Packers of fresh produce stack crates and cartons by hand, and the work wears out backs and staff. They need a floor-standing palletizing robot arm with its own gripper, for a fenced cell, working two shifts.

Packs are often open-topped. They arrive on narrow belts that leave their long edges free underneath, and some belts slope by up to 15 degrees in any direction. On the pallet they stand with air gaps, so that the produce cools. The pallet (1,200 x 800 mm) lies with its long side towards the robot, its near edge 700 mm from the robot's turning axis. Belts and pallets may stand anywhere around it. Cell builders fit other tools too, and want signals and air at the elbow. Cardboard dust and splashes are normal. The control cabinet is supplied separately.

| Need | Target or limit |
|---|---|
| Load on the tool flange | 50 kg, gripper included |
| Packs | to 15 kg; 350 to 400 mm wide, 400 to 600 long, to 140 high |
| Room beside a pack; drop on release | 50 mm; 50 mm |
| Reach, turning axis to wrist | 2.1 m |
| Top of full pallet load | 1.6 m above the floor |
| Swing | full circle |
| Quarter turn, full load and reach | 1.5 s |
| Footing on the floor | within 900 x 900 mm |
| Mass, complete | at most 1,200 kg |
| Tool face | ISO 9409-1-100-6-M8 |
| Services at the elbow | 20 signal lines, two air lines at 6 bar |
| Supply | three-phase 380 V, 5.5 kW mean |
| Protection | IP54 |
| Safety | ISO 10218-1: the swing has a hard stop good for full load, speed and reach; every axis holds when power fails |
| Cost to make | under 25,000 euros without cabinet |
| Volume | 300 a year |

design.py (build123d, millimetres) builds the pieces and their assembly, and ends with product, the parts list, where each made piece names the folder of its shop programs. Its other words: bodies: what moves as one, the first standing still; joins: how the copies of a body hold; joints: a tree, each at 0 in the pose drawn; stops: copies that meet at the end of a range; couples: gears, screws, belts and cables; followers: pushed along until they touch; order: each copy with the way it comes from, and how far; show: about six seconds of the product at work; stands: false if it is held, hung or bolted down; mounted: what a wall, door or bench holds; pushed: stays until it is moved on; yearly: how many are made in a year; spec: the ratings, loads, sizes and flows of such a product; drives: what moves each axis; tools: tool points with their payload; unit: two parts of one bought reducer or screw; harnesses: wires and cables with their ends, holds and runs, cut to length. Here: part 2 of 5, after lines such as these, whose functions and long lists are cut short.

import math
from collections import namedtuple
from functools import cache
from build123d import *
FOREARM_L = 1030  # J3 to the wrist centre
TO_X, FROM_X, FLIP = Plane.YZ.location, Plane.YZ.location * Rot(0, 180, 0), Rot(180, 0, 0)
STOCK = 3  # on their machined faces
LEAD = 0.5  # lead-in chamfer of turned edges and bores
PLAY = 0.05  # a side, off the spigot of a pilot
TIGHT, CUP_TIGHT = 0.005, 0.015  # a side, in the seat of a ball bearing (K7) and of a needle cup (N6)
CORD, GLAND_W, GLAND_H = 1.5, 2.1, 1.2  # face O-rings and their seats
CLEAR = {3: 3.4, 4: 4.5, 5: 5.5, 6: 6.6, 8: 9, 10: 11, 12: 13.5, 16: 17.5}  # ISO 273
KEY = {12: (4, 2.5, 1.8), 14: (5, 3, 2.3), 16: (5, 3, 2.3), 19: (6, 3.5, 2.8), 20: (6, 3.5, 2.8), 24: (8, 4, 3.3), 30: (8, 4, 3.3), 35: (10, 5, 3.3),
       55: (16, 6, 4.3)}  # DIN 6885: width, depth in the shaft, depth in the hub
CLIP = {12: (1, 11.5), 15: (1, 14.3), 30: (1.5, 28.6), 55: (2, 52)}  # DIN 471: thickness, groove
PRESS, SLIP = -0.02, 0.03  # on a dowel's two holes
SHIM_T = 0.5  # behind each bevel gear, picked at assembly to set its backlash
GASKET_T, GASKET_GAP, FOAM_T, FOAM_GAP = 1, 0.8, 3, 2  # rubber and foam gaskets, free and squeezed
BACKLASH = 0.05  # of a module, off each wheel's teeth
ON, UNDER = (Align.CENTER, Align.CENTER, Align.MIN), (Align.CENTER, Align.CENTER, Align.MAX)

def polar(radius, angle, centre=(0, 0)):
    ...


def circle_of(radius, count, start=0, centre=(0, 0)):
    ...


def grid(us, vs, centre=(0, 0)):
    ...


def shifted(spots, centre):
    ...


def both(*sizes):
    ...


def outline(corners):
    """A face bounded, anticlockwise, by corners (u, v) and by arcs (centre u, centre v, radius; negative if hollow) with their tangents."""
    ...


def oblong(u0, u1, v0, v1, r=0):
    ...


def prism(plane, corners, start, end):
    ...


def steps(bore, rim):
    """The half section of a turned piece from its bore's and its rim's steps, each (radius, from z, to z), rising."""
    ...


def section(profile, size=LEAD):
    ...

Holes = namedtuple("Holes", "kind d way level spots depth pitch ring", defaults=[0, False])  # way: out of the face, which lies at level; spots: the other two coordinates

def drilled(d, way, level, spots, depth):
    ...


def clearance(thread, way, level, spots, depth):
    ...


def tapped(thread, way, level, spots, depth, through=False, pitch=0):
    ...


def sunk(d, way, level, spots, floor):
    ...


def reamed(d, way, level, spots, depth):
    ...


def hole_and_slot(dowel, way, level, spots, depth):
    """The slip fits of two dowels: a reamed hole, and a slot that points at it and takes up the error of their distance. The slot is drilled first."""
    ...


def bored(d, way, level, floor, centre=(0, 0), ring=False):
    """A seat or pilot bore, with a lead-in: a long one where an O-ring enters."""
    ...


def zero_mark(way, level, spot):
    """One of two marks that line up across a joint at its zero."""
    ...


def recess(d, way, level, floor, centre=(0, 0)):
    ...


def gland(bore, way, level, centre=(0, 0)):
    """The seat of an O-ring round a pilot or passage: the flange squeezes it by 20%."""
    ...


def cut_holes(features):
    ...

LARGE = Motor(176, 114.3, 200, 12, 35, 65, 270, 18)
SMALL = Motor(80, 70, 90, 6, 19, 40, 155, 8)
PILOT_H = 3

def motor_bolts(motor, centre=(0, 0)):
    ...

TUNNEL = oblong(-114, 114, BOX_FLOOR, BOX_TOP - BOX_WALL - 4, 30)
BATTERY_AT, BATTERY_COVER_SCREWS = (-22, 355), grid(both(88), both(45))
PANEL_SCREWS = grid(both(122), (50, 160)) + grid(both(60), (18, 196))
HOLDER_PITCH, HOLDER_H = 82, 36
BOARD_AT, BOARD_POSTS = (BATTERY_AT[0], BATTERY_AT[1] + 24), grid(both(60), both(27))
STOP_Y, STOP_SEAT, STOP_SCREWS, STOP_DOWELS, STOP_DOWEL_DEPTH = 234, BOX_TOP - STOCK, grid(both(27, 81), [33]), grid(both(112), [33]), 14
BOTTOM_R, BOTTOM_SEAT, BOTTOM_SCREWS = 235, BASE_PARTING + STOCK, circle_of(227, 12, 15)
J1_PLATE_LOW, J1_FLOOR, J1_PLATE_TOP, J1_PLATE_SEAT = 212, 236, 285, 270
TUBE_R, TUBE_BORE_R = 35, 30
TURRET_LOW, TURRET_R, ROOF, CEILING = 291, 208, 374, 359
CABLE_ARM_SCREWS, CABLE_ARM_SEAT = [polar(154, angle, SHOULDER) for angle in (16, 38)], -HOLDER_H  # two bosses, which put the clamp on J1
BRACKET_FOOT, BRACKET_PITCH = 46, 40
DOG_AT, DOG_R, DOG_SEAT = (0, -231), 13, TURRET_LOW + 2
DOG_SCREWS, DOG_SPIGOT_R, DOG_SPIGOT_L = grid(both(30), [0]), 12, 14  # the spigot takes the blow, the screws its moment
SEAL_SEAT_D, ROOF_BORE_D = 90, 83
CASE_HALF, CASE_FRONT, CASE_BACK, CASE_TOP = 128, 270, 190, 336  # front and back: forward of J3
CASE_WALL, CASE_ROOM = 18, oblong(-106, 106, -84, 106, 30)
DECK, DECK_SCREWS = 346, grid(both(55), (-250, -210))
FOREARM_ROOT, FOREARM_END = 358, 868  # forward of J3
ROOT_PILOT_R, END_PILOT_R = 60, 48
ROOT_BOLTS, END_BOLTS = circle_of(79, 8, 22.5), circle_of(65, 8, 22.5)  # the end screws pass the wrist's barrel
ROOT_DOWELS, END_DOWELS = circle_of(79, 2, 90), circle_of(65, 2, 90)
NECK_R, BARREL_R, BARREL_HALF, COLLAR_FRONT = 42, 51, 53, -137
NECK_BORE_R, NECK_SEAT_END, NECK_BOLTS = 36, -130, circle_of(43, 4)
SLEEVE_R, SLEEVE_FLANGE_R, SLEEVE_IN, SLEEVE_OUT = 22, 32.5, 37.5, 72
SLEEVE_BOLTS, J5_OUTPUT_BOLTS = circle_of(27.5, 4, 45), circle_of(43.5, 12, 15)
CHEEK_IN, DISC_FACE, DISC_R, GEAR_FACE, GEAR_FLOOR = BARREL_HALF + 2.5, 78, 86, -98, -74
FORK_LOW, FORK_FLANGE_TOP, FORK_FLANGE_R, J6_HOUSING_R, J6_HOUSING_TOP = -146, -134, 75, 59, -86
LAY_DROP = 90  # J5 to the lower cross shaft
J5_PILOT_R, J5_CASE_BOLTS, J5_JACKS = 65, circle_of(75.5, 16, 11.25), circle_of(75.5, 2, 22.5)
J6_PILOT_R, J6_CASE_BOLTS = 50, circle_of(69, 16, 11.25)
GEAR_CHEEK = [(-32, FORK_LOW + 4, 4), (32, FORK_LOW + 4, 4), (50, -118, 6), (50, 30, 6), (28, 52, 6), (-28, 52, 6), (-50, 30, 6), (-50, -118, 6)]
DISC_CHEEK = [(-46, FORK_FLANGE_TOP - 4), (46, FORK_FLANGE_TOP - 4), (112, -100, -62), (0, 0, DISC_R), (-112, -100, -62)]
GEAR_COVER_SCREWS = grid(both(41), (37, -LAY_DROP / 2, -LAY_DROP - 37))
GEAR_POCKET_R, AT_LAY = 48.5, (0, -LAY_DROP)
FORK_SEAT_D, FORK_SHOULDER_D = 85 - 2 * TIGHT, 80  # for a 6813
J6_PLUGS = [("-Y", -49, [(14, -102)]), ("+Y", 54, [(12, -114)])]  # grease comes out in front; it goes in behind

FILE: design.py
FORK_HOLES = [
    bored(2 * J5_PILOT_R, "+X", DISC_FACE, CHEEK_IN - 1.5, ring=True),
    tapped(6, "+X", DISC_FACE, J5_CASE_BOLTS, 12),
    recess(2 * GEAR_POCKET_R, "-X", GEAR_FACE, GEAR_FLOOR),
    recess(2 * GEAR_POCKET_R, "-X", GEAR_FACE, GEAR_FLOOR, AT_LAY),
    bored(FORK_SEAT_D, "-X", GEAR_FLOOR, 10 - SLEEVE_OUT),
    recess(FORK_SHOULDER_D, "-X", 10 - SLEEVE_OUT, 1.5 - CHEEK_IN),
    recess(2 * SLEEVE_FLANGE_R + 0.6, "-X", GEAR_FLOOR, -BARREL_HALF, AT_LAY),
    bored(2 * SLEEVE_R, "-X", -BARREL_HALF, -8, AT_LAY),
    tapped(4, "-X", -BARREL_HALF, [(u, v - LAY_DROP) for u, v in SLEEVE_BOLTS], 13),
    tapped(4, "-X", GEAR_FACE, GEAR_COVER_SCREWS, 10),
    bored(2 * J6_PILOT_R, "-Z", FORK_LOW, FORK_LOW + 11, ring=True),
    tapped(5, "-Z", FORK_LOW, J6_CASE_BOLTS, 8),
    *[hole for way, seat, spots in J6_PLUGS
      for hole in (sunk(18, way, math.copysign(J6_HOUSING_R + 1, seat), spots, seat), tapped(10, way, seat, spots, 10, pitch=1), drilled(6, way, seat, spots, 40))],
    zero_mark("-Y", -56, (-CHEEK_IN - 6, 0)),
]
FORK_ROOM = [(0, FORK_LOW - 10), (44, FORK_LOW - 10), (44, -126), (26, -120), (20, -101, 5), (0, -94)]


@cache
def fork_skin():
    with BuildPart() as skin:
        add(prism(Plane.YZ, DISC_CHEEK, 20, DISC_FACE + STOCK))
        add(prism(Plane.XZ, [(20, -140), (62, -140), (DISC_FACE + STOCK + 1, -84), (DISC_FACE + STOCK + 1, 100), (CHEEK_IN, 100), (CHEEK_IN - 16, -74, -16), (20, -96)], -100, 100), mode=Mode.INTERSECT)
        add(prism(Plane.YZ, GEAR_CHEEK, GEAR_FACE - STOCK, -CHEEK_IN))
        revolve(section([(0, FORK_LOW - STOCK), (FORK_FLANGE_R, FORK_LOW - STOCK), (FORK_FLANGE_R - 2, FORK_FLANGE_TOP - 1, 2), (J6_HOUSING_R + 4, FORK_FLANGE_TOP + 5.5, -4),
                         (J6_HOUSING_R - 6, J6_HOUSING_TOP - 7, 6), (0, J6_HOUSING_TOP + 1)], 0), Axis.Z)
        add(Pos(0, *AT_LAY) * FROM_X * Solid.revolve(section([(0, -34), (23, -23, 10), (33, 36), (37, 47), (37, 70), (0, 70)], 0), 360, Axis.Z))  # the lower cross shaft's boss
    return skin.part


def make_wrist_fork():
    with BuildPart() as fork:
        add(fork_skin())
        revolve(section(FORK_ROOM, 0), Axis.Z, mode=Mode.SUBTRACT)
        add(prism(Plane.XY, oblong(GEAR_FACE, DISC_FACE, -100, 100), FORK_LOW, 100), mode=Mode.INTERSECT)
        cut_holes(FORK_HOLES)
    return fork.part


# ---------------------------------------------------------------- Spur gears
Gear = namedtuple("Gear", "module teeth start end bore hub keyed recess", defaults=[None, True, None])  # hub and recess: radius, from z
J1_PINION, J1_WHEEL = Gear(2.5, 24, 41, 63, 35, (26, 13)), Gear(2.5, 104, 338, 355, 90, None, False, (63, 348))
J3_PINION, J3_WHEEL = Gear(2, 22, 25, 45, 24, (19, 8)), Gear(2, 78, 46, 60, 55)
J4_PINION, J4_WHEEL = Gear(1.5, 24, 241, 256, 0, None, False), Gear(1.5, 88, 242, 255, 55)
J5_PINION, J5_WHEEL = Gear(1.5, 42, 28, 44, 19, (17, 12)), Gear(1.5, 82, 218, 232, 30, (22, 206))
CROSS_GEAR = Gear(1.5, 60, 80, 92, 12, (11, SLEEVE_OUT - 2 + SHIM_T))
JAW_PINION = Gear(2, 30, 28, 48, 16, (15, 5))  # keyed, and drawn against its shaft's shoulder by an end screw
J1_WHEEL_BOLTS = circle_of(56, 6)
J1_WHEEL_HOLES = [clearance(6, "+Z", J1_WHEEL.recess[1], J1_WHEEL_BOLTS, 10),
                  drilled(25, "+Z", J1_WHEEL.end, circle_of(95, 6, 30), J1_WHEEL.end - J1_WHEEL.start)]  # the grease rises through the web
SET_SCREW, SET_SCREW_L = 5, 6


def gear_profile(gear):
    rim = [(gear.module * (gear.teeth / 2 + 1), gear.start, gear.end)]
    if gear.hub:
        rim.insert(0, (*gear.hub, gear.start))
    if gear.recess:
        return steps([(gear.bore / 2, rim[0][1], gear.recess[1]), (*gear.recess, gear.end)], rim)
    return steps([(gear.bore / 2, rim[0][1], gear.end)], rim)


def set_screw_hole(gear):
    return [tapped(SET_SCREW, "-X", -gear.hub[0], [(0, gear.hub[1] + 7)], gear.hub[0] - gear.bore / 2 + 1, through=True)]


def flank(module, teeth):
    """Radius and half angle of an involute tooth of 20 degrees, from its root to its tip."""
    pitch, angle = module * teeth / 2, math.radians(20)
    base, root, tip = pitch * math.cos(angle), pitch - 1.25 * module, pitch + module
    low = max(base, root)
    points = []
    for radius in [root] * (root < base) + [low, (2 * low + tip) / 3, tip]:
        roll = math.acos(min(base / radius, 1))
        points.append((radius, math.degrees((math.pi / 2 - BACKLASH) / teeth + math.tan(angle) - angle - math.tan(roll) + roll)))
    return points


def toothed(module, teeth):
    side, edges = flank(module, teeth), []
    for k in range(teeth):
        rise, fall = ([polar(r, 360 * k / teeth + sign * half) for r, half in side] for sign in (-1, 1))
        edges += [Edge.make_three_point_arc(*points[-3:]) for points in (rise, fall)]
        edges += [Edge.make_line(*points[:2]) for points in (rise, fall) if len(side) > 3]
        edges.append(Edge.make_three_point_arc(rise[-1], polar(side[-1][0], 360 * k / teeth), fall[-1]))
        edges.append(Edge.make_line(fall[0], polar(side[0][0], 360 * (k + 1) / teeth - side[0][1])))
    return Face(Wire(edges))


def hub_keyway(bore, start, end):
    width, _, depth = KEY[bore]
    return prism(Plane.XY, oblong(0, bore / 2 + depth, -width / 2, width / 2), start, end)


def key_solid(shaft, start, end):
    """A key as it lies in its shaft, on the +x side: round-ended, or square-ended under a narrow wheel."""
    width, depth, above = KEY[shaft]
    plan = [(0, start + width / 2, width / 2), (0, end - width / 2, width / 2)] if end - start > width else oblong(*both(width / 2), start, end)
    return prism(Plane.YZ, plan, shaft / 2 - depth, shaft / 2 - depth + int(depth + above))


def spur_gear(gear, holes=()):
    with BuildPart() as wheel:
        extrude(Plane.XY.offset(gear.start) * toothed(gear.module, gear.teeth), amount=gear.end - gear.start, dir=(0, 0, 1))
        if gear.hub:
            with Locations((0, 0, gear.hub[1])):
                Cylinder(gear.hub[0], gear.start - gear.hub[1], align=ON)
        revolve(section(gear_profile(gear)), Axis.Z, mode=Mode.INTERSECT)
        if gear.keyed:
            add(hub_keyway(gear.bore, 0, gear.end), mode=Mode.SUBTRACT)
        cut_holes(holes)
    return wheel.part


def make_j1_pinion():
    return spur_gear(J1_PINION, set_screw_hole(J1_PINION))


def make_j1_wheel():
    return spur_gear(J1_WHEEL, J1_WHEEL_HOLES)


def make_j3_pinion():
    return spur_gear(J3_PINION, set_screw_hole(J3_PINION))


def make_j3_wheel():
    return spur_gear(J3_WHEEL)


def make_j4_wheel():
    return spur_gear(J4_WHEEL)


def make_j5_pinion():
    return spur_gear(J5_PINION, set_screw_hole(J5_PINION))


def make_j5_wheel():
    return spur_gear(J5_WHEEL)


def make_cross_gear():
    return spur_gear(CROSS_GEAR)


def make_jaw_pinion():
    return spur_gear(JAW_PINION)


# ---------------------------------------------------------------- Turned pieces
def turned(profile, holes=(), lead=LEAD):
    with BuildPart() as piece:
        revolve(section(profile, lead), Axis.Z)
        cut_holes(holes)
    return piece.part


def annulus(bore, outside, start, end):
    return steps([(bore / 2, start, end)], [(outside / 2, start, end)])


def clip_groove(shaft, face, side):
    """Bottom diameter, from z and to z of a circlip's groove that lies on that side of a hub's face."""
    return (CLIP[shaft][1], *sorted((face, face + side * (CLIP[shaft][0] + 0.1))))


def keyed_shaft(profile, keyways, grooves=()):
    with BuildPart() as shaft:
        revolve(section(profile), Axis.Z)
        for bottom, start, end in grooves:
            revolve(section(annulus(bottom, bottom + 6, start, end), 0), Axis.Z, mode=Mode.SUBTRACT)
        add([key_solid(*keyway) for keyway in keyways], mode=Mode.SUBTRACT)
    return shaft.part


CABLE_TUBE = steps([(TUBE_BORE_R, J1_PLATE_LOW, ROOF + 4)], [(TUBE_R + 0.045, J1_PLATE_LOW, J1_FLOOR), (TUBE_R - 0.05, J1_FLOOR + 2, ROOF + 4)])
TUBE_LINER = [(28, -6), (34, -6), (34, 0), (TUBE_BORE_R + 0.045, 0), (TUBE_BORE_R + 0.045, 20), (25, 20), (22.5, 14), (22.5, 4), (24.5, -2)]  # a flared bush in each mouth keeps the harness off the tube and the riser
TWIST_TOP, ARCH_W, HOLDER_W = 700, 160, 32  # the harness is gripped on J1 at this height, and arches over to a second clamp
# The riser turns with the turret. It covers the cable tube's mouth and shuts the harness in up to a rubber plug under that clamp
RISER_D, RISER_WALL, RISER_FLANGE, RISER_LOW, RISER_PLUG_T = 50, 1.8, ROOF - 4, ROOF + 28, 6
RISER_TOP = TWIST_TOP - HOLDER_W / 2 - RISER_PLUG_T
RISER_SKIRT, RISER_RIM = ROOF + 12, RISER_LOW + 20  # above its skirt a cone leads from the liner into the pipe's socket
RISER_FOOT = steps([(TUBE_R + 1.5, RISER_FLANGE, RISER_SKIRT), (27, RISER_SKIRT, RISER_SKIRT), (RISER_D / 2 - RISER_WALL, RISER_LOW - 2, RISER_LOW), (RISER_D / 2 + 0.1, RISER_LOW, RISER_RIM)],
                   [(SEAL_SEAT_D / 2 + 0.045, RISER_FLANGE, ROOF), (ROOF_BORE_D / 2 - 0.5, ROOF, RISER_SKIRT + 6), (31, RISER_SKIRT + 6, RISER_RIM)])
RISER_TUBE = annulus(RISER_D - 2 * RISER_WALL, RISER_D, RISER_LOW, RISER_TOP)
J4_OUTPUT_R, J4_OUTPUT_FACE, J4_OUTPUT_BOLTS, ADAPTER_R = 70, 323, circle_of(45, 8), 101
ADAPTER_FLAT, ADAPTER_SEAL, J4_DOWELS = ADAPTER_R - 1.5, 332, circle_of(58, 2, 22.5)
ADAPTER = steps([(J4_OUTPUT_R, 318, J4_OUTPUT_FACE), (35 + GLAND_W, J4_OUTPUT_FACE, J4_OUTPUT_FACE + GLAND_H), (23.5, J4_OUTPUT_FACE + GLAND_H, ADAPTER_SEAL),
                 (20, ADAPTER_SEAL, FOREARM_ROOT + 4)],
                [(ADAPTER_R, 318, FOREARM_ROOT), (ROOT_PILOT_R - PLAY, FOREARM_ROOT, FOREARM_ROOT + 4)])
ADAPTER_HOLES = [sunk(14, "+Z", FOREARM_ROOT + 4, J4_OUTPUT_BOLTS, 345), clearance(8, "+Z", 345, J4_OUTPUT_BOLTS, 345 - J4_OUTPUT_FACE),
                 *hole_and_slot(8, "-Z", J4_OUTPUT_FACE, J4_DOWELS, 10), reamed(8 + PRESS, "+Z", FOREARM_ROOT, ROOT_DOWELS, 12),
                 tapped(8, "+Z", FOREARM_ROOT, ROOT_BOLTS, 18), tapped(4, "+X", ADAPTER_FLAT, grid(both(10), [350]), 8)]
TUBE_D, ROD_D, TUBE_KEY_L, ROD_KEY_L, THRUST_GAP = 30, 12, 18, 20, 4  # the J5 drive tube, and the J6 rod and cross shafts
MITRE_FRONT, MOTOR_SPACER_L, COUPLING_HUB, COUPLING_GAP = 14.5, 73, 25, 16
TUBE_START, TUBE_END = 202, FOREARM_L - SLEEVE_IN - THRUST_GAP
NECK_START, NECK_END, REAR_BEARING, NECK_BEARING_W = FOREARM_END - 10, FOREARM_L - 68, FOREARM_END + 1, 13
FRONT_BEARING = NECK_END - NECK_BEARING_W
# The bevel pinion's cartridge: a shoulder inboard of each 6006 and a circlip outboard of it hold the tube with 0.1 of end float
NECK_SLEEVE = steps([(27.5 - TIGHT, NECK_START, REAR_BEARING + NECK_BEARING_W + 0.1), (24.5, REAR_BEARING + NECK_BEARING_W + 0.1, FRONT_BEARING), (27.5 - TIGHT, FRONT_BEARING, NECK_END)],
                    [(END_PILOT_R - PLAY, NECK_START, FOREARM_END), (NECK_BORE_R - PLAY / 2, FOREARM_END, FOREARM_END + 28), (33, FOREARM_END + 28, NECK_END)])
NECK_SLEEVE_HOLES = [clearance(5, "-Z", NECK_START, NECK_BOLTS, FOREARM_END - NECK_START)]
NEEDLE_L, STEADY_L, STEADY_DEPTH = 14, 10, 150  # the rod runs in a sealed needle cup at each end, and in two more far inside against whirling
TUBE_MOUTH = [(9 - CUP_TIGHT, 0, NEEDLE_L), (8.25, NEEDLE_L, STEADY_DEPTH - STEADY_L), (8 - CUP_TIGHT, STEADY_DEPTH - STEADY_L, STEADY_DEPTH), (7.75, STEADY_DEPTH, STEADY_DEPTH + 1)]
DRIVE_TUBE = steps([*[(r, TUBE_START + a, TUBE_START + b) for r, a, b in TUBE_MOUTH], (7, TUBE_START + STEADY_DEPTH + 1, TUBE_END - STEADY_DEPTH - 1),
                    *[(r, TUBE_END - b, TUBE_END - a) for r, a, b in reversed(TUBE_MOUTH)]], [(TUBE_D / 2, TUBE_START, TUBE_END)])
TUBE_KEYS = [(TUBE_D, start, start + TUBE_KEY_L) for start in (J5_WHEEL.hub[1] + 5, NECK_END + 4)]
TUBE_CLIPS = [(J5_WHEEL.hub[1], -1), (J5_WHEEL.end, 1), (REAR_BEARING, -1), (NECK_END, 1)]
TUBE_GROOVES = [clip_groove(TUBE_D, *clip) for clip in TUBE_CLIPS]
ROD_START = TUBE_START - THRUST_GAP - COUPLING_HUB
DRIVE_ROD = annulus(0, ROD_D, ROD_START, FOREARM_L - MITRE_FRONT)
MITRE_KEY = MITRE_FRONT + 2
ROD_KEYS = [(ROD_D, start, start + ROD_KEY_L) for start in (ROD_START + 2, FOREARM_L - MITRE_KEY - ROD_KEY_L)]
THRUST_WASHER = annulus(ROD_D + 0.1, 26, PLAY, THRUST_GAP - PLAY)  # one at each end of the tube locates the rod and shuts the needle cup in
# The J4 pinion is cut on a shaft of its own. It runs in two 6002, one right behind its teeth, and its motor drives it through a coupling
JOURNAL_D, JOURNAL_START, PINION_BEARINGS, PINION_BEARING_W = 15, ROD_START + COUPLING_HUB, (202, 230), 9
PINION_SHOULDER, PINION_FLANGE, PINION_BOLTS, SPACER_WAY = PINION_BEARINGS[1] + PINION_BEARING_W, (CASE_BACK + PILOT_H, CASE_BACK + CASE_WALL - 1), circle_of(29, 4, 45), 46
PINION_SHAFT = [(ROD_D / 2, ROD_START, JOURNAL_START), (JOURNAL_D / 2, JOURNAL_START, PINION_SHOULDER), (9.5, PINION_SHOULDER, J4_PINION.start)]
PINION_GROOVES = [clip_groove(JOURNAL_D, PINION_BEARINGS[0], -1), *[(2 * r - 0.6, end - 1.3, end) for r, _, end in PINION_SHAFT[:2]]]  # and the grinding reliefs
PINION_SLEEVE = steps([(21, CASE_BACK, JOURNAL_START + 2), (16 - TIGHT, JOURNAL_START + 2, PINION_BEARINGS[0] + PINION_BEARING_W + 0.1),
                       (14, PINION_BEARINGS[0] + PINION_BEARING_W + 0.1, PINION_BEARINGS[1]), (16 - TIGHT, PINION_BEARINGS[1], PINION_SHOULDER)],
                      [(SPACER_WAY / 2 - PLAY / 2, CASE_BACK, PINION_FLANGE[0]), (SMALL.pilot / 2 - PLAY / 2, *PINION_FLANGE), (19.5, PINION_FLANGE[1], PINION_SHOULDER)])
PINION_SEAT = PINION_FLANGE[1] - 4.5  # under the heads of its screws
PINION_SLEEVE_HOLES = [sunk(8, "+Z", PINION_FLANGE[1], PINION_BOLTS, PINION_SEAT), clearance(4, "+Z", PINION_SEAT, PINION_BOLTS, PINION_SEAT - PINION_FLANGE[0])]
END_WASHER_T = 3
END_WASHER = annulus(CLEAR[5], 26, JAW_PINION.end, JAW_PINION.end + END_WASHER_T)  # under the jaw pinion
CROSS_SHAFT = annulus(0, ROD_D, MITRE_FRONT, CROSS_GEAR.end + 3)
CROSS_KEYS, CROSS_GROOVES = [(ROD_D, start, start + ROD_KEY_L) for start in (MITRE_KEY, SLEEVE_OUT - 1)], [clip_groove(ROD_D, CROSS_GEAR.end, 1)]
CROSS_SPACER = annulus(ROD_D + 0.2, 16, SLEEVE_IN + 8, SLEEVE_OUT - 10)
SLEEVE = steps([(14 - TIGHT, SLEEVE_IN, SLEEVE_OUT - 2), (12, SLEEVE_OUT - 2, SLEEVE_OUT)], [(SLEEVE_R - 0.025, SLEEVE_IN, BARREL_HALF), (SLEEVE_FLANGE_R, BARREL_HALF, SLEEVE_OUT)])
SLEEVE_HOLES = [clearance(4, "+Z", SLEEVE_OUT, SLEEVE_BOLTS, SLEEVE_OUT - BARREL_HALF)]
J5_CASE_END, J5_CASE_R, ROUND_COVER_SCREWS = 100, 68, circle_of(62, 8, 22.5)
ROUND_COVER = steps([(55 + GLAND_W, J5_CASE_END, J5_CASE_END + GLAND_H), (0, J5_CASE_END + GLAND_H, J5_CASE_END + 10)],
                    [(J5_CASE_R, J5_CASE_END, J5_CASE_END + 5), (57, J5_CASE_END + 5, J5_CASE_END + 10)])
ROUND_COVER_HOLES = [clearance(4, "+Z", J5_CASE_END + 5, ROUND_COVER_SCREWS, 5)]
J6_OUTPUT_R, J6_OUTPUT_FACE, J6_OUTPUT_BOLTS, J6_DOWEL = 44, 16, circle_of(25, 10), [(-38, 0)]
TOOL_BOLTS, TOOL_DOWEL = circle_of(50, 6, 30), [(50, 0)]  # ISO 9409-1-100-6-M8
TOOL_FLANGE = steps([(31.5, 0, 11), (15, 11, J6_OUTPUT_FACE), (J6_OUTPUT_R, J6_OUTPUT_FACE, 19)], [(62.5, 0, 19)])
TOOL_FLANGE_HOLES = [clearance(6, "-Z", 11, J6_OUTPUT_BOLTS, 5), tapped(8, "-Z", 0, TOOL_BOLTS, 19, through=True), reamed(8 + PRESS, "-Z", 0, TOOL_DOWEL, 19),
                     reamed(6 + SLIP, "-Z", 0, J6_DOWEL, J6_OUTPUT_FACE), zero_mark("+Y", 62.5, (0, 14))]


def make_cable_tube():
    return turned(CABLE_TUBE, lead=1.5)


def make_tube_liner():
    return turned(TUBE_LINER)


def make_riser_foot():
    return turned(RISER_FOOT)


def make_riser_tube():
    return turned(RISER_TUBE, lead=0)


def make_j4_pinion():
    with BuildPart() as pinion:
        add(keyed_shaft(steps([(0, ROD_START, J4_PINION.end - 1)], [*PINION_SHAFT, (12, J4_PINION.start, J4_PINION.end - 1)]), ROD_KEYS[:1], PINION_GROOVES))
        add(spur_gear(J4_PINION))
    return pinion.part


def make_pinion_sleeve():
    return turned(PINION_SLEEVE, PINION_SLEEVE_HOLES)


def make_end_washer():
    return turned(END_WASHER, lead=0)


def make_forearm_adapter():
    with BuildPart() as adapter:
        revolve(section(ADAPTER), Axis.Z)
        split(bisect_by=Plane.YZ.offset(ADAPTER_FLAT), keep=Keep.BOTTOM)
        cut_holes(ADAPTER_HOLES)
    return adapter.part


def make_drive_tube():
    return keyed_shaft(DRIVE_TUBE, TUBE_KEYS, TUBE_GROOVES)


def make_neck_sleeve():
    return turned(NECK_SLEEVE, NECK_SLEEVE_HOLES)


def make_drive_rod():
    return keyed_shaft(DRIVE_ROD, ROD_KEYS)


def make_thrust_washer():
    return turned(THRUST_WASHER, lead=0.3)


def make_cross_shaft():
    return keyed_shaft(CROSS_SHAFT, CROSS_KEYS, CROSS_GROOVES)


def make_cross_spacer():
    return turned(CROSS_SPACER, lead=0.3)


def make_bearing_sleeve():
    return turned(SLEEVE, SLEEVE_HOLES)


def make_round_cover():
    return turned(ROUND_COVER, ROUND_COVER_HOLES, lead=1)


def make_tool_flange():
    return turned(TOOL_FLANGE, TOOL_FLANGE_HOLES)


# ---------------------------------------------------------------- Plates and blocks of the arm
GEAR_COVER_T, GEAR_PLUGS = 4.76, grid([0], (30, -LAY_DROP - 30))  # grease in and out
GEAR_COVER_HOLES = [clearance(4, "+Z", GEAR_COVER_T, GEAR_COVER_SCREWS, GEAR_COVER_T), tapped(10, "+Z", GEAR_COVER_T, GEAR_PLUGS, GEAR_COVER_T, through=True, pitch=1)]
CABLE_ARM = [(*CABLE_ARM_SCREWS[0], 14), (40, TWIST_TOP - 66, -40), (ARCH_W + 44, TWIST_TOP - 10, 8), (ARCH_W + 44, TWIST_TOP + 10, 8), (-44, TWIST_TOP + 20, 14), (*CABLE_ARM_SCREWS[1], 14)]
CABLE_ARM_T = 4.76
CABLE_ARM_HOLES = [clearance(8, "+Z", CABLE_ARM_T, CABLE_ARM_SCREWS, CABLE_ARM_T),
                   clearance(6, "+Z", CABLE_ARM_T, [(y + u, TWIST_TOP) for y in (0, ARCH_W) for u in both(HOLDER_PITCH / 2)], CABLE_ARM_T)]
MOTOR_SPACER = oblong(-40, 40, -40, 40, 6)
MOTOR_SPACER_HOLES = [gland(SMALL.pilot, "-Z", 0), bored(SMALL.pilot, "-Z", GLAND_H, PILOT_H + 1), recess(SPACER_WAY + 2, "-Z", PILOT_H + 1, MOTOR_SPACER_L / 2 + 1),
                      recess(SPACER_WAY, "+Z", MOTOR_SPACER_L + PILOT_H, MOTOR_SPACER_L / 2), clearance(6, "-Z", 0, motor_bolts(SMALL), MOTOR_SPACER_L),
                      tapped(4, "+Z", MOTOR_SPACER_L + PILOT_H, PINION_BOLTS, 12)]


def plate(corners, start, end, holes=()):
    with BuildPart() as piece:
        with BuildSketch(Plane.XY.offset(start)):
            add(outline(corners))
        extrude(amount=end - start)
        cut_holes(holes)
    return piece.part


def make_cable_arm():
    return plate(CABLE_ARM, 0, CABLE_ARM_T, CABLE_ARM_HOLES)


def make_gear_cover():
    return plate(GEAR_CHEEK, 0, GEAR_COVER_T, GEAR_COVER_HOLES)


def make_gear_gasket():
    with BuildPart() as gasket:
        with BuildSketch():
            add(outline(GEAR_CHEEK))
            with Locations((0, 0), AT_LAY):
                Circle(GEAR_POCKET_R, mode=Mode.SUBTRACT)
            with Locations(*GEAR_COVER_SCREWS):
                Circle(CLEAR[4] / 2, mode=Mode.SUBTRACT)
        extrude(amount=GASKET_T)
    return gasket.part


def make_motor_spacer():
    with BuildPart() as spacer:
        extrude(outline(MOTOR_SPACER), amount=MOTOR_SPACER_L)
        Cylinder(SMALL.pilot / 2 - PLAY, MOTOR_SPACER_L + PILOT_H, align=ON)
        cut_holes(MOTOR_SPACER_HOLES)
    return spacer.part


# ---------------------------------------------------------------- J1 stop
# The dog pushes a sliding pin up to a buffer, so J1 stops past half a turn each way. In an overrun that soft steel cup crumples
# and stops the loaded arm, with its motor and gears, from full reach and speed. It is then replaced
J1_STOP, CRUSH, ROOT_FILLET = 186, 39, 1.5
DOG_LOW, DOG_FOOT, DOG_FOOT_T = 246, oblong(-42, 42, -18, 18, 6), 12
DOG_HOLES = [sunk(17.5, "-Z", DOG_SEAT - DOG_FOOT_T, DOG_SCREWS, DOG_SEAT - DOG_FOOT_T / 2), clearance(10, "-Z", DOG_SEAT - DOG_FOOT_T / 2, DOG_SCREWS, DOG_FOOT_T / 2)]
STOP_HALF, STOP_SIDE, STOP_PIN_H, STOP_PLAY = 11, 12, 66, 0.3
STOP_FOOT_HALF, STOP_FOOT_SIDES, STOP_FOOT_H = 36, (-15, 23), 12  # the foot is longer than the pin is high, so it can't cock
STOP_PIN, STOP_FOOT = oblong(*both(STOP_HALF), *both(STOP_SIDE), 1), oblong(*both(STOP_FOOT_HALF), *STOP_FOOT_SIDES, 5)
STOP_TRAVEL = round(polar(-DOG_AT[1], 270 - J1_STOP)[0] + DOG_R + STOP_HALF)
BUFFER_D, BUFFER_BORE, BUFFER_L, BUFFER_FLOOR, BUFFER_STEM, BUFFER_AT = 22, 17, 64, 4, 8, (0, 30)
STOP_BUFFER = steps([(0, -14, BUFFER_FLOOR), (BUFFER_BORE / 2, BUFFER_FLOOR, BUFFER_L)], [(BUFFER_STEM / 2 + 0.01, -14, 0), (BUFFER_D / 2, 0, BUFFER_L)])
STOP_POST, STOP_POST_T, STOP_GUIDE_H, STOP_RAIL_H = STOP_TRAVEL + STOP_HALF + BUFFER_L, 20, 41, 18
STOP_GUIDE, STOP_BAY = oblong(*both(STOP_POST + STOP_POST_T), -19, 44, 4), oblong(*both(STOP_POST), -30, 16, 5)
STOP_RECESS = oblong(*both(STOP_TRAVEL + CRUSH + STOP_FOOT_HALF + 4), STOP_FOOT_SIDES[0] - STOP_PLAY, STOP_FOOT_SIDES[1] + STOP_PLAY, 10)
STOP_SLOT = oblong(*both(STOP_TRAVEL + CRUSH + STOP_HALF + 8), *both(STOP_SIDE + 1), 10)
STOP_GUIDE_HOLES = [clearance(10, "-Z", 0, STOP_SCREWS, STOP_GUIDE_H), reamed(12 + SLIP, "-Z", 0, STOP_DOWELS, 20),
                    *[reamed(BUFFER_STEM + PRESS, way, side * (STOP_POST + STOP_POST_T), [BUFFER_AT], STOP_POST_T) for way, side in (("+X", 1), ("-X", -1))]]


def make_stop_dog():
    with BuildPart() as dog:
        with BuildSketch(Plane.XY.offset(DOG_SEAT)):
            add(outline(DOG_FOOT))
        extrude(amount=-DOG_FOOT_T)
        with Locations((0, 0, DOG_SEAT)):
            Cylinder(DOG_R, DOG_SEAT - DOG_LOW, align=UNDER)
            Cylinder(DOG_SPIGOT_R - 2 * PLAY, DOG_SPIGOT_L, align=ON)
        fillet(dog.faces().filter_by(Plane.XY).sort_by(Axis.Z)[1].inner_wires()[0].edges(), ROOT_FILLET)
        cut_holes(DOG_HOLES)
    return dog.part


def make_stop_pin():
    with BuildPart() as pin:
        extrude(outline(STOP_FOOT), amount=STOP_FOOT_H)
        extrude(outline(STOP_PIN), amount=STOP_PIN_H)
        fillet(pin.faces().filter_by(Plane.XY).sort_by(Axis.Z)[1].inner_wires()[0].edges(), ROOT_FILLET)
    return pin.part


def make_stop_guide():
    with BuildPart() as guide:
        extrude(outline(STOP_GUIDE), amount=STOP_GUIDE_H)
        extrude(outline(STOP_RECESS), amount=STOP_FOOT_H + STOP_PLAY, mode=Mode.SUBTRACT)
        extrude(outline(STOP_SLOT), amount=STOP_RAIL_H, mode=Mode.SUBTRACT)
        extrude(Plane.XY.offset(STOP_RAIL_H) * outline(STOP_BAY), amount=STOP_GUIDE_H, mode=Mode.SUBTRACT)
        cut_holes(STOP_GUIDE_HOLES)
    return guide.part


def make_stop_buffer():
    return turned(STOP_BUFFER)


# ---------------------------------------------------------------- Sheet metal
Sheet = namedtuple("Sheet", "t radius die")
THIN, THICK, HEAVY = Sheet(1.52, 1.6, 10), Sheet(4.76, 6, 35), Sheet(6.35, 12, 50)
Leg = namedtuple("Leg", "length half end_half bend", defaults=[0])  # a flat stretch, its half widths, and the bend after it (up is positive)


def folded(sheet, legs, at=Location()):
    """The flats and bends of a strip that starts along +x with its underside on z = 0."""
    solids = []
    for leg in legs:
        if leg.length:
            solids.append(at * prism(Plane.XY, [(0, -leg.half), (leg.length, -leg.end_half), (leg.length, leg.end_half), (0, leg.half)], 0, sheet.t))
        at = at * Pos(leg.length, 0, 0)
        if leg.bend:
            hinge = sheet.t + sheet.radius if leg.bend > 0 else -sheet.radius
            edge = Plane.YZ * outline(oblong(-leg.end_half, leg.end_half, 0, sheet.t))
            solids.append(at * Solid.revolve(edge, abs(leg.bend), Axis((0, 0, hinge), (0, -leg.bend, 0))))
            at = at * Pos(0, 0, hinge) * Rot(0, -leg.bend, 0) * Pos(0, 0, -hinge)
    return solids


def hood_flanges(width, depth, height, foot=14):
    """A hood's top, and each wall's direction, distance and legs; the walls on x end in feet. The top's underside is z = 0."""
    edge = THIN.radius + THIN.t
    a, b = width / 2 - edge, depth / 2 - edge
    side = [Leg(0, b, b, -90), Leg(height - 2 * edge, b, b, 90), Leg(foot, b, b)]
    end = [Leg(0, a, a, -90), Leg(height - edge, a, a)]
    return oblong(-a, a, -b, b), [(0, a, side), (180, a, side), (90, b, end), (270, b, end)]


def hood(size, holes):
    """Its four corners are welded shut; the beads aren't drawn"""
    top, walls = hood_flanges(*size)
    with BuildPart() as cover:
        extrude(outline(top), amount=THIN.t)
        for turn, distance, legs in walls:
            add(folded(THIN, legs, Rot(0, 0, turn) * Pos(distance, 0, 0)))
        cut_holes(holes)
    return cover.part


def gasket(corners, window, thread, screws_, t):
    with BuildPart() as frame:
        with BuildSketch():
            add(outline(corners))
            add(outline(window), mode=Mode.SUBTRACT)
            with Locations(*screws_):
                Circle(CLEAR[thread] / 2, mode=Mode.SUBTRACT)
        extrude(amount=t)
    return frame.part


def hood_seat(width, depth, _):
    """Outline and window of the gasket under a hood's feet and walls."""
    return oblong(*both(width / 2 + 16), *both(depth / 2 + 3), 3), oblong(*both(width / 2 - 3), *both(depth / 2 - 6), 3)


BRACKET_H, BRACKET_HOLE = 41, 10
BRACKET = [Leg(30, 30, 30, 90), Leg(BRACKET_H - 2 * (THICK.radius + THICK.t), 30, 49, -90), Leg(26, 49, 49)]
BRACKET_HOLES = [clearance(6, "+Z", THICK.t, grid([BRACKET_HOLE], both(BRACKET_PITCH / 2)), THICK.t),
                 clearance(6, "+Z", BRACKET_H, grid([BRACKET_HOLE + BRACKET_FOOT], both(HOLDER_PITCH / 2)), THICK.t)]
BATTERY_COVER, JUNCTION_BOX = (156, 140, 64), (160, 102, 48)
EARTH_STUD, WASHER_T = (-22, -24), 0.7
BATTERY_COVER_HOLES = [clearance(5, "-Z", THIN.t - BATTERY_COVER[2], BATTERY_COVER_SCREWS, THIN.t), drilled(6, "+X", BATTERY_COVER[0] / 2, [EARTH_STUD], THIN.t)]
JUNCTION_Y, JUNCTION_SCREWS, JUNCTION_PORT_Z = -213, grid(both(89), both(34)), -23

JUNCTION_SOCKET, JUNCTION_AIR, JUNCTION_GLAND = 4, (-34, -60), -30
USER_SCREWS = grid(both(13.5), both(13.5))
JUNCTION_HOLES = [clearance(4, "-Z", THIN.t - JUNCTION_BOX[2], JUNCTION_SCREWS, THIN.t), drilled(20.5, "-Y", -JUNCTION_BOX[1] / 2, [(JUNCTION_SOCKET, JUNCTION_PORT_Z)], THIN.t),
                  drilled(12.5, "-Y", -JUNCTION_BOX[1] / 2, grid(JUNCTION_AIR, [JUNCTION_PORT_Z]), THIN.t), drilled(25.2, "+Y", JUNCTION_BOX[1] / 2, [(JUNCTION_GLAND, JUNCTION_PORT_Z)], THIN.t),
                  clearance(3, "-Y", -JUNCTION_BOX[1] / 2, shifted(USER_SCREWS, (JUNCTION_SOCKET, JUNCTION_PORT_Z)), THIN.t)]
ELBOW_HOLDER_AT = (60, -84)
DECK_PLATE = [(-91, -261, 6), (91, -261, 6), (91, -165, 6), (94, -140, -12), (76, -38, 6), (44, -38, 6), (18, -139, -20), (-91, -165, 6)]
DECK_HOLES = [clearance(6, "+Z", THICK.t, DECK_SCREWS, THICK.t), tapped(4, "+Z", THICK.t, [(u, v + JUNCTION_Y) for u, v in JUNCTION_SCREWS], THICK.t, through=True),
              clearance(6, "+Z", THICK.t, grid([0], both(HOLDER_PITCH / 2), ELBOW_HOLDER_AT), THICK.t)]
PANEL = oblong(-130, 130, 10, 204, 8)  # the connector plate
PANEL_SOCKETS, PANEL_USER, PANEL_AIR = grid(both(42), [95]), (0, 166), grid(both(36), [166])
PANEL_EARTH, PANEL_GREASE = (92, 70), (-72, 166)
SOCKET_CUT, SOCKET_SCREWS = oblong(-18, 18, -43, 43, 3), grid(both(16), both(51.5))  # heavy-duty housing, size 16 B
PANEL_HOLES = [clearance(6, "+Z", THICK.t, [*PANEL_SCREWS, PANEL_EARTH], THICK.t), drilled(20.5, "+Z", THICK.t, [PANEL_USER], THICK.t), drilled(12.5, "+Z", THICK.t, PANEL_AIR, THICK.t),
               clearance(3, "+Z", THICK.t, shifted(USER_SCREWS, PANEL_USER), THICK.t), drilled(14.5, "+Z", THICK.t, [PANEL_GREASE], THICK.t),
               tapped(4, "+Z", THICK.t, [(u + a, v + b) for a, b in PANEL_SOCKETS for u, v in SOCKET_SCREWS], THICK.t, through=True)]
J1_ZERO, J4_ZERO = (26, 50, 7), (32, 36, 10)  # width, length, half the screws' pitch
BOTTOM_COVER, BOTTOM_COVER_HOLES = [(0, 0, BOTTOM_R)], [clearance(5, "+Z", THIN.t, BOTTOM_SCREWS, THIN.t)]  # shuts the base from below


def zero_outline(width, length, _):
    """The screws lie 6 from one end; the other has the notch that is read."""
    return [(2 - width / 2, -4, 2), (width / 2 - 2, -4, 2), (width / 2, length - 6), (2, length - 6), (0, length - 10), (-2, length - 6), (-width / 2, length - 6)]


def zero_holes(size):
    return [clearance(4, "+Z", THIN.t, grid(both(size[2]), [0]), THIN.t)]


def make_holder_bracket():
    with BuildPart() as bracket:
        add(folded(THICK, BRACKET))
        cut_holes(BRACKET_HOLES)
    return bracket.part


def make_battery_cover():
    return hood(BATTERY_COVER, BATTERY_COVER_HOLES)


def make_junction_box():
    return hood(JUNCTION_BOX, JUNCTION_HOLES)


def make_battery_gasket():
    return gasket(*hood_seat(*BATTERY_COVER), 5, BATTERY_COVER_SCREWS, FOAM_T)


def make_junction_gasket():
    return gasket(*hood_seat(*JUNCTION_BOX), 4, JUNCTION_SCREWS, FOAM_T)


def make_panel_gasket():
    return gasket(PANEL, TUNNEL, 6, PANEL_SCREWS, GASKET_T)


def make_bottom_gasket():
    return gasket(BOTTOM_COVER, [(0, 0, BOTTOM_R - 16)], 5, BOTTOM_SCREWS, FOAM_T)


def make_bottom_cover():
    return plate(BOTTOM_COVER, 0, THIN.t, BOTTOM_COVER_HOLES)


def make_deck_plate():
    return plate(DECK_PLATE, 0, THICK.t, DECK_HOLES)


def make_connector_plate():
    with BuildPart() as panel:
        with BuildSketch():
            add(outline(PANEL))
            with Locations(*PANEL_SOCKETS):
                add(outline(SOCKET_CUT), mode=Mode.SUBTRACT)
        extrude(amount=THICK.t)
        cut_holes(PANEL_HOLES)
    return panel.part


def make_j1_zero_plate():
    return plate(zero_outline(*J1_ZERO), 0, THIN.t, zero_holes(J1_ZERO))


def make_j4_zero_plate():
    return plate(zero_outline(*J4_ZERO), 0, THIN.t, zero_holes(J4_ZERO))


BOARD, BOARD_T, STANDOFF_H = (130, 66), 1.6, 8  # the encoders' battery board
CELL_X, CELL_ROWS, CELL_HOLDER_HOLES = -51, (22, 3.5, -15), ((2.75, 6), (49.25, -6))


def make_battery_board():
    with BuildPart() as board:
        Box(*BOARD, BOARD_T, align=ON)
        with Locations(*BOARD_POSTS):
            Hole(1.6)
        with Locations(*grid([CELL_X], CELL_ROWS)), Locations(*CELL_HOLDER_HOLES):
            Hole(1.3)
    return board.part


# ---------------------------------------------------------------- Gripper, below the tool face
SPACER_R, SPACER_BORE_R, CAP_T, SPACER_L, SPACER_TURN = 75, 63, 22, 250, 15
SPACER_SCREWS, CAP_SCREWS, FOOT_SCREWS = (circle_of(69, 6, turn) for turn in (0, SPACER_TURN, -SPACER_TURN))
FRAME_DOWELS, FOOT_DOWELS = ([polar(69, angle - turn) for angle in (30, 150)] for turn in (0, SPACER_TURN))  # in the frame and in the tube
SPACER_WINDOW = oblong(-53, 53, -215, -37, 12)
SPACER_CAP = steps([(20, -CAP_T - 3, 4)], [(SPACER_BORE_R - 0.1, -CAP_T - 3, -CAP_T), (SPACER_R, -CAP_T, 0), (31.5 - 0.025, 0, 4)])
SPACER_CAP_HOLES = [sunk(14, "-Z", -CAP_T - 3, TOOL_BOLTS, -16), clearance(8, "-Z", -16, TOOL_BOLTS, 16), reamed(8 + SLIP, "-Z", -CAP_T - 3, TOOL_DOWEL, CAP_T + 3),
                    sunk(9.5, "+Z", 0, CAP_SCREWS, -8), clearance(5, "+Z", -8, CAP_SCREWS, CAP_T - 8)]
SPACER_TUBE_HOLES = [tapped(5, "+Z", -CAP_T, SPACER_SCREWS, 13), tapped(6, "-Z", -SPACER_L, FOOT_SCREWS, 17), reamed(6 + SLIP, "-Z", -SPACER_L, FOOT_DOWELS, 10)]
SPACER_TUBE = annulus(2 * SPACER_BORE_R, 2 * SPACER_R, -SPACER_L, -CAP_T)
FRAME_T, FRAME_HALF, FRAME_SIDE, FRAME_WEB = 15, 280, (98, 196), 82
FRAME_LOW = -SPACER_L - FRAME_T
BEAM_H, BEAM_W, BEAM_FLOOR, RAIL_Y, RAIL_H = 36, 92, 10, 170, 24
BEAM_Y, JAW_TOP, JAW_T = sum(FRAME_SIDE) / 2, FRAME_LOW - BEAM_H - RAIL_H, 12
JAW_X, JAW_LOW, CARRIAGES_X = (57, 185), JAW_TOP - JAW_T, (90, 152)
CARRIAGE_L, CARRIAGE_SCREWS, RAIL_SCREWS = 61.4, grid(both(15), both(19)), both(30, 90, 150, 210, 270)
BEAM_SCREWS, END_SCREWS = grid(both(100, 255), [0]), (-30, 0, 30)
BEAM_DOWELS, RAIL_SHOULDER, SHOULDER_H = grid(both(255), [20]), [RAIL_Y - BEAM_Y - v for v in (13.5, 7.5)], 2  # each rail is pushed against a shoulder
ACCESS_D = 12  # the frame's screws go in through the centre plate and the jaw plates, so the gripper comes off whole
POST_Y, POST_SCREWS = 89, grid(both(13), [0])
GEARBOX_L, GEARBOX_BOLTS = 88, circle_of(26, 4, 45)
CENTRE_HALF, HANGER_Y, HANGER_H, BAR_Z = 45, (66, 124), 93, -407
HANGER_SCREWS = grid(both(37), [108])
FINGER_Y, FINGER_X, FINGER_SCREWS = 135, 100, grid((18, 49), both(30))
RACK_X, RACK_H, RACK_BACK, RISER_H, RACK_SCREWS = (-125, 150), 20, 50, 27, grid((86, 126), [41.5])
RACK_DOWELS = grid((70, 142), [41.5])
RACK_LINE, RACK_PITCH = JAW_PINION.module * JAW_PINION.teeth / 2, math.pi * JAW_PINION.module
RACK_GAPS = [(k + 0.5) * RACK_PITCH for k in range(-19, 6)]
H_HALF = [(FRAME_HALF, -FRAME_SIDE[1]), (FRAME_HALF, -FRAME_SIDE[0]), (FRAME_WEB + 10, 10 - FRAME_SIDE[0], -10), (FRAME_WEB + 10, FRAME_SIDE[0] - 10, -10),
          (FRAME_HALF, FRAME_SIDE[0]), (FRAME_HALF, FRAME_SIDE[1])]
FRAME = H_HALF + [(-u, -v, *r) for u, v, *r in H_HALF]
FRAME_TOP_SCREWS = [(u, side * y) for y, spots in ((BEAM_Y, BEAM_SCREWS), (POST_Y, POST_SCREWS)) for side in (-1, 1) for u, _ in spots]
FRAME_HOLES = [bored(40, "+Z", FRAME_T, 0), clearance(5, "+Z", FRAME_T, circle_of(26, 4, 45 + SPACER_TURN), FRAME_T), clearance(6, "+Z", FRAME_T, SPACER_SCREWS, FRAME_T),
               reamed(6 + PRESS, "+Z", FRAME_T, FRAME_DOWELS + [(u, side * (BEAM_Y + v)) for side in (-1, 1) for u, v in BEAM_DOWELS], FRAME_T),
               sunk(11, "+Z", FRAME_T, FRAME_TOP_SCREWS, 9), clearance(6, "+Z", 9, FRAME_TOP_SCREWS, 9),
               tapped(6, "+Z", FRAME_T, grid(both(HOLDER_PITCH / 2), [-93]), FRAME_T, through=True),  # for the clamp of the cell's tool cables
               *[tapped(5, way, side * FRAME_HALF, [(y + u, FRAME_T / 2) for y in both(BEAM_Y) for u in END_SCREWS], 13) for way, side in (("+X", 1), ("-X", -1))]]
BEAM, BEAM_BAYS = oblong(-FRAME_HALF, FRAME_HALF, -BEAM_W / 2, BEAM_W / 2), ((-243, -112), (-86, 86), (112, 243))
SKIN, FRAME_SKIN = 3, 5  # left by the pockets that lighten the gripper; beam and frame close each other's to a box
BEAM_POCKETS, BEAM_WELLS = ([oblong(*bay, -41, side, 10) for bay in BEAM_BAYS] for side in (41, 12))
FRAME_POCKETS = [oblong(*bay, y - 41, y + 41, 10) for bay in BEAM_BAYS for y in both(BEAM_Y)]
JAW_POCKETS, CENTRE_POCKET = [oblong(81, 177, -94, 26, 10), oblong(81, 177, 56, 94, 10)], oblong(-37, 37, -48, 48, 10)
BEAM_HOLES = [tapped(6, "+Z", BEAM_H, BEAM_SCREWS, 14), *hole_and_slot(6, "+Z", BEAM_H, BEAM_DOWELS, 10), tapped(4, "-Z", 0, grid(RAIL_SCREWS[::3], [RAIL_Y - BEAM_Y]), 12),
              tapped(4, "-Z", 0, grid(RAIL_SCREWS[1:3] + RAIL_SCREWS[4:6] + RAIL_SCREWS[7:9], [RAIL_Y - BEAM_Y]), BEAM_FLOOR, through=True)]
JAW = oblong(*JAW_X, -FRAME_SIDE[1], FRAME_SIDE[1], 3)
JAW_SCREWS = [(x + u, y + v) for x in CARRIAGES_X for y in both(RAIL_Y) for u, v in CARRIAGE_SCREWS]
JAW_FINGER_SCREWS = [(FINGER_X + u, y + v) for y in both(FINGER_Y) for u, v in FINGER_SCREWS]
JAW_HOLES = [sunk(9.5, "-Z", 0, JAW_SCREWS, 6), clearance(5, "-Z", 6, JAW_SCREWS, 6), tapped(6, "-Z", 0, JAW_FINGER_SCREWS + RACK_SCREWS, JAW_T, through=True),
             reamed(6 + PRESS, "-Z", 0, RACK_DOWELS, JAW_T), drilled(ACCESS_D, "-Z", 0, SPACER_SCREWS[:1], JAW_T)]
RISER = oblong(62, RACK_X[1], RACK_LINE + 3, RACK_BACK, 2)
RISER_HOLES, RACK_HOLES = ([clearance(6, "+Z", height, RACK_SCREWS, height), reamed(6 + SLIP, "+Z", height, RACK_DOWELS, height)] for height in (RISER_H, RACK_H))
END_PLATE = [(-49, 0), (-49, -48), (-39, -58), (39, -58), (49, -48), (49, 0)]
END_PLATE_HOLES = [Holes("countersink", 11.2, "+Z", THICK.t, grid(END_SCREWS, [-FRAME_T / 2]), 0), clearance(5, "+Z", THICK.t, grid(END_SCREWS, [-FRAME_T / 2]), THICK.t)]
FINGER = [Leg(58, 48, 48, -90), Leg(238, 48, 19, -48), Leg(46, 19, 14)]
FINGER_HOLES = [clearance(6, "+Z", HEAVY.t, FINGER_SCREWS, HEAVY.t)]
FINGER_BACK = FINGER[0].length + HEAVY.radius
GUSSET = [(2, 0), (2, -18), (FINGER_BACK - 6, -92), (FINGER_BACK, -92), (FINGER_BACK, -14), (FINGER_BACK - 14, 0)]
POST, POST_HOLES = oblong(-22, 22, -9, 9, 2), [clearance(6, "+Z", BEAM_H + RAIL_H, POST_SCREWS, BEAM_H + RAIL_H)]
CENTRE_PLATE = oblong(-CENTRE_HALF, CENTRE_HALF, -150, 150, 3)
CENTRE_HOLES = [tapped(6, "+Z", JAW_T, FRAME_TOP_SCREWS[8:], JAW_T, through=True), clearance(6, "+Z", JAW_T, [(u, side * v) for u, v in HANGER_SCREWS for side in (-1, 1)], JAW_T),
                drilled(ACCESS_D, "+Z", JAW_T, [spot for spot in SPACER_SCREWS if abs(spot[0]) < CENTRE_HALF], JAW_T)]
HANGER, HANGER_D, BAR_AT = oblong(-CENTRE_HALF, CENTRE_HALF, -HANGER_H, 0, 1), HANGER_Y[1] - HANGER_Y[0], [(0, BAR_Z - JAW_LOW)]
HANGER_WALL, HANGER_POCKET = 10, oblong(-38, 38, 6 - HANGER_H, -22, 11)
HANGER_HOLES = [clearance(8, "+Z", HANGER_WALL, BAR_AT, HANGER_WALL), tapped(6, "+Y", 0, [(u, v - HANGER_Y[0]) for u, v in HANGER_SCREWS], 15)]
BAR = annulus(0, 42, -HANGER_Y[0], HANGER_Y[0])
BAR_HOLES = [tapped(8, "+Z", HANGER_Y[0], [(0, 0)], 18), tapped(8, "-Z", -HANGER_Y[0], [(0, 0)], 18)]


def pocketed(corners, t, holes, pockets, start, end):
    with BuildPart() as piece:
        extrude(outline(corners), amount=t)
        extrude([Plane.XY.offset(start) * outline(pocket) for pocket in pockets], amount=end - start, mode=Mode.SUBTRACT)
        cut_holes(holes)
    return piece.part


def make_spacer_cap():
    return turned(SPACER_CAP, SPACER_CAP_HOLES)


def make_spacer_tube():
    with BuildPart() as tube:
        revolve(section(SPACER_TUBE), Axis.Z)
        extrude(Plane.XZ * outline(SPACER_WINDOW), amount=SPACER_R, mode=Mode.SUBTRACT)
        cut_holes(SPACER_TUBE_HOLES)
    return tube.part


def make_gripper_frame():
    return pocketed(FRAME, FRAME_T, FRAME_HOLES, FRAME_POCKETS, 0, FRAME_T - FRAME_SKIN)


def make_rail_beam():
    with BuildPart() as beam:
        extrude(outline(BEAM), amount=BEAM_H)
        extrude(outline(oblong(*both(FRAME_HALF), *RAIL_SHOULDER)), amount=-SHOULDER_H)
        extrude([Plane.XY.offset(BEAM_FLOOR) * outline(pocket) for pocket in BEAM_POCKETS], amount=BEAM_H, mode=Mode.SUBTRACT)
        extrude([Plane.XY.offset(SKIN) * outline(well) for well in BEAM_WELLS], amount=BEAM_FLOOR, mode=Mode.SUBTRACT)
        cut_holes(BEAM_HOLES)
    return beam.part


def make_jaw_plate():
    return pocketed(JAW, JAW_T, JAW_HOLES, JAW_POCKETS, SKIN, JAW_T)


def make_rack_riser():
    return plate(RISER, 0, RISER_H, RISER_HOLES)


def make_rack():
    module, slope = JAW_PINION.module, math.tan(math.radians(20))
    half = module * (math.pi / 2 + BACKLASH) / 2
    gap = [(-half - 2 * module * slope, -2 * module), (half + 2 * module * slope, -2 * module), (half - 1.25 * module * slope, 1.25 * module), (1.25 * module * slope - half, 1.25 * module)]
    with BuildPart() as rack:
        with BuildSketch():
            add(outline(oblong(*RACK_X, RACK_LINE - module, RACK_BACK)))
            with Locations(*grid(RACK_GAPS, [RACK_LINE])):
                Polygon(*gap, align=None, mode=Mode.SUBTRACT)
        extrude(amount=RACK_H)
        cut_holes(RACK_HOLES)
    return rack.part


def make_end_plate():
    return plate(END_PLATE, 0, THICK.t, END_PLATE_HOLES)


def make_finger():
    with BuildPart() as finger:
        add(folded(HEAVY, FINGER))
        cut_holes(FINGER_HOLES)
    return finger.part


def make_finger_gusset():
    return plate(GUSSET, 0, THICK.t)


def make_post():
    return plate(POST, 0, BEAM_H + RAIL_H, POST_HOLES)


def make_centre_plate():
    return pocketed(CENTRE_PLATE, JAW_T, CENTRE_HOLES, [CENTRE_POCKET], SKIN, JAW_T)


def make_hanger():
    with BuildPart() as hanger:
        extrude(outline(HANGER), amount=HANGER_D)
        extrude(Plane.XY.offset(HANGER_WALL) * outline(HANGER_POCKET), amount=HANGER_D, mode=Mode.SUBTRACT)
        cut_holes(HANGER_HOLES)
    return hanger.part


def make_hold_down_bar():
    return turned(BAR, BAR_HOLES)


# ---------------------------------------------------------------- Bought: servo motors with brake and encoder. The shaft points to +z from the flange's face
LARGE_SHAFT_HOLES = [tapped(8, "+Z", LARGE.shaft_l, [(0, 0)], 18)]


def motor_sockets(motor):
    """Mouth and way out of the power socket and the encoder socket."""
    if motor is SMALL:
        return [((0, v, -motor.length - 12), (0, 0, -1)) for v in (15, -15)]
    if motor is LARGE:  # angled sockets
        return [((24, -motor.flange / 2 - 18, -round(share * motor.length)), (1, 0, 0)) for share in (0.7, 0.93)]
    return [((0, -motor.flange / 2 - 14, -round(share * motor.length)), (0, -1, 0)) for share in (0.7, 0.93)]


def rotor_steps(motor, gap=0):
    """Shaft, magnet drum, brake disc and code disc."""
    r, z = motor.shaft / 2 + gap / 10, [-round(share * motor.length) for share in (0.95, 0.92, 0.9, 0.78, 0.74, 0.6, 0.14)]
    discs = [(round(share * motor.flange) + gap, a - gap, b + gap) for share, a, b in ((0.18, z[1], z[2]), (0.32, z[3], z[4]), (0.27, z[5], z[6]))]
    return [(r, z[0] - gap, discs[0][1]), discs[0], (r, discs[0][2], discs[1][1]), discs[1], (r, discs[1][2], discs[2][1]), discs[2], (r, discs[2][2], motor.shaft_l)]
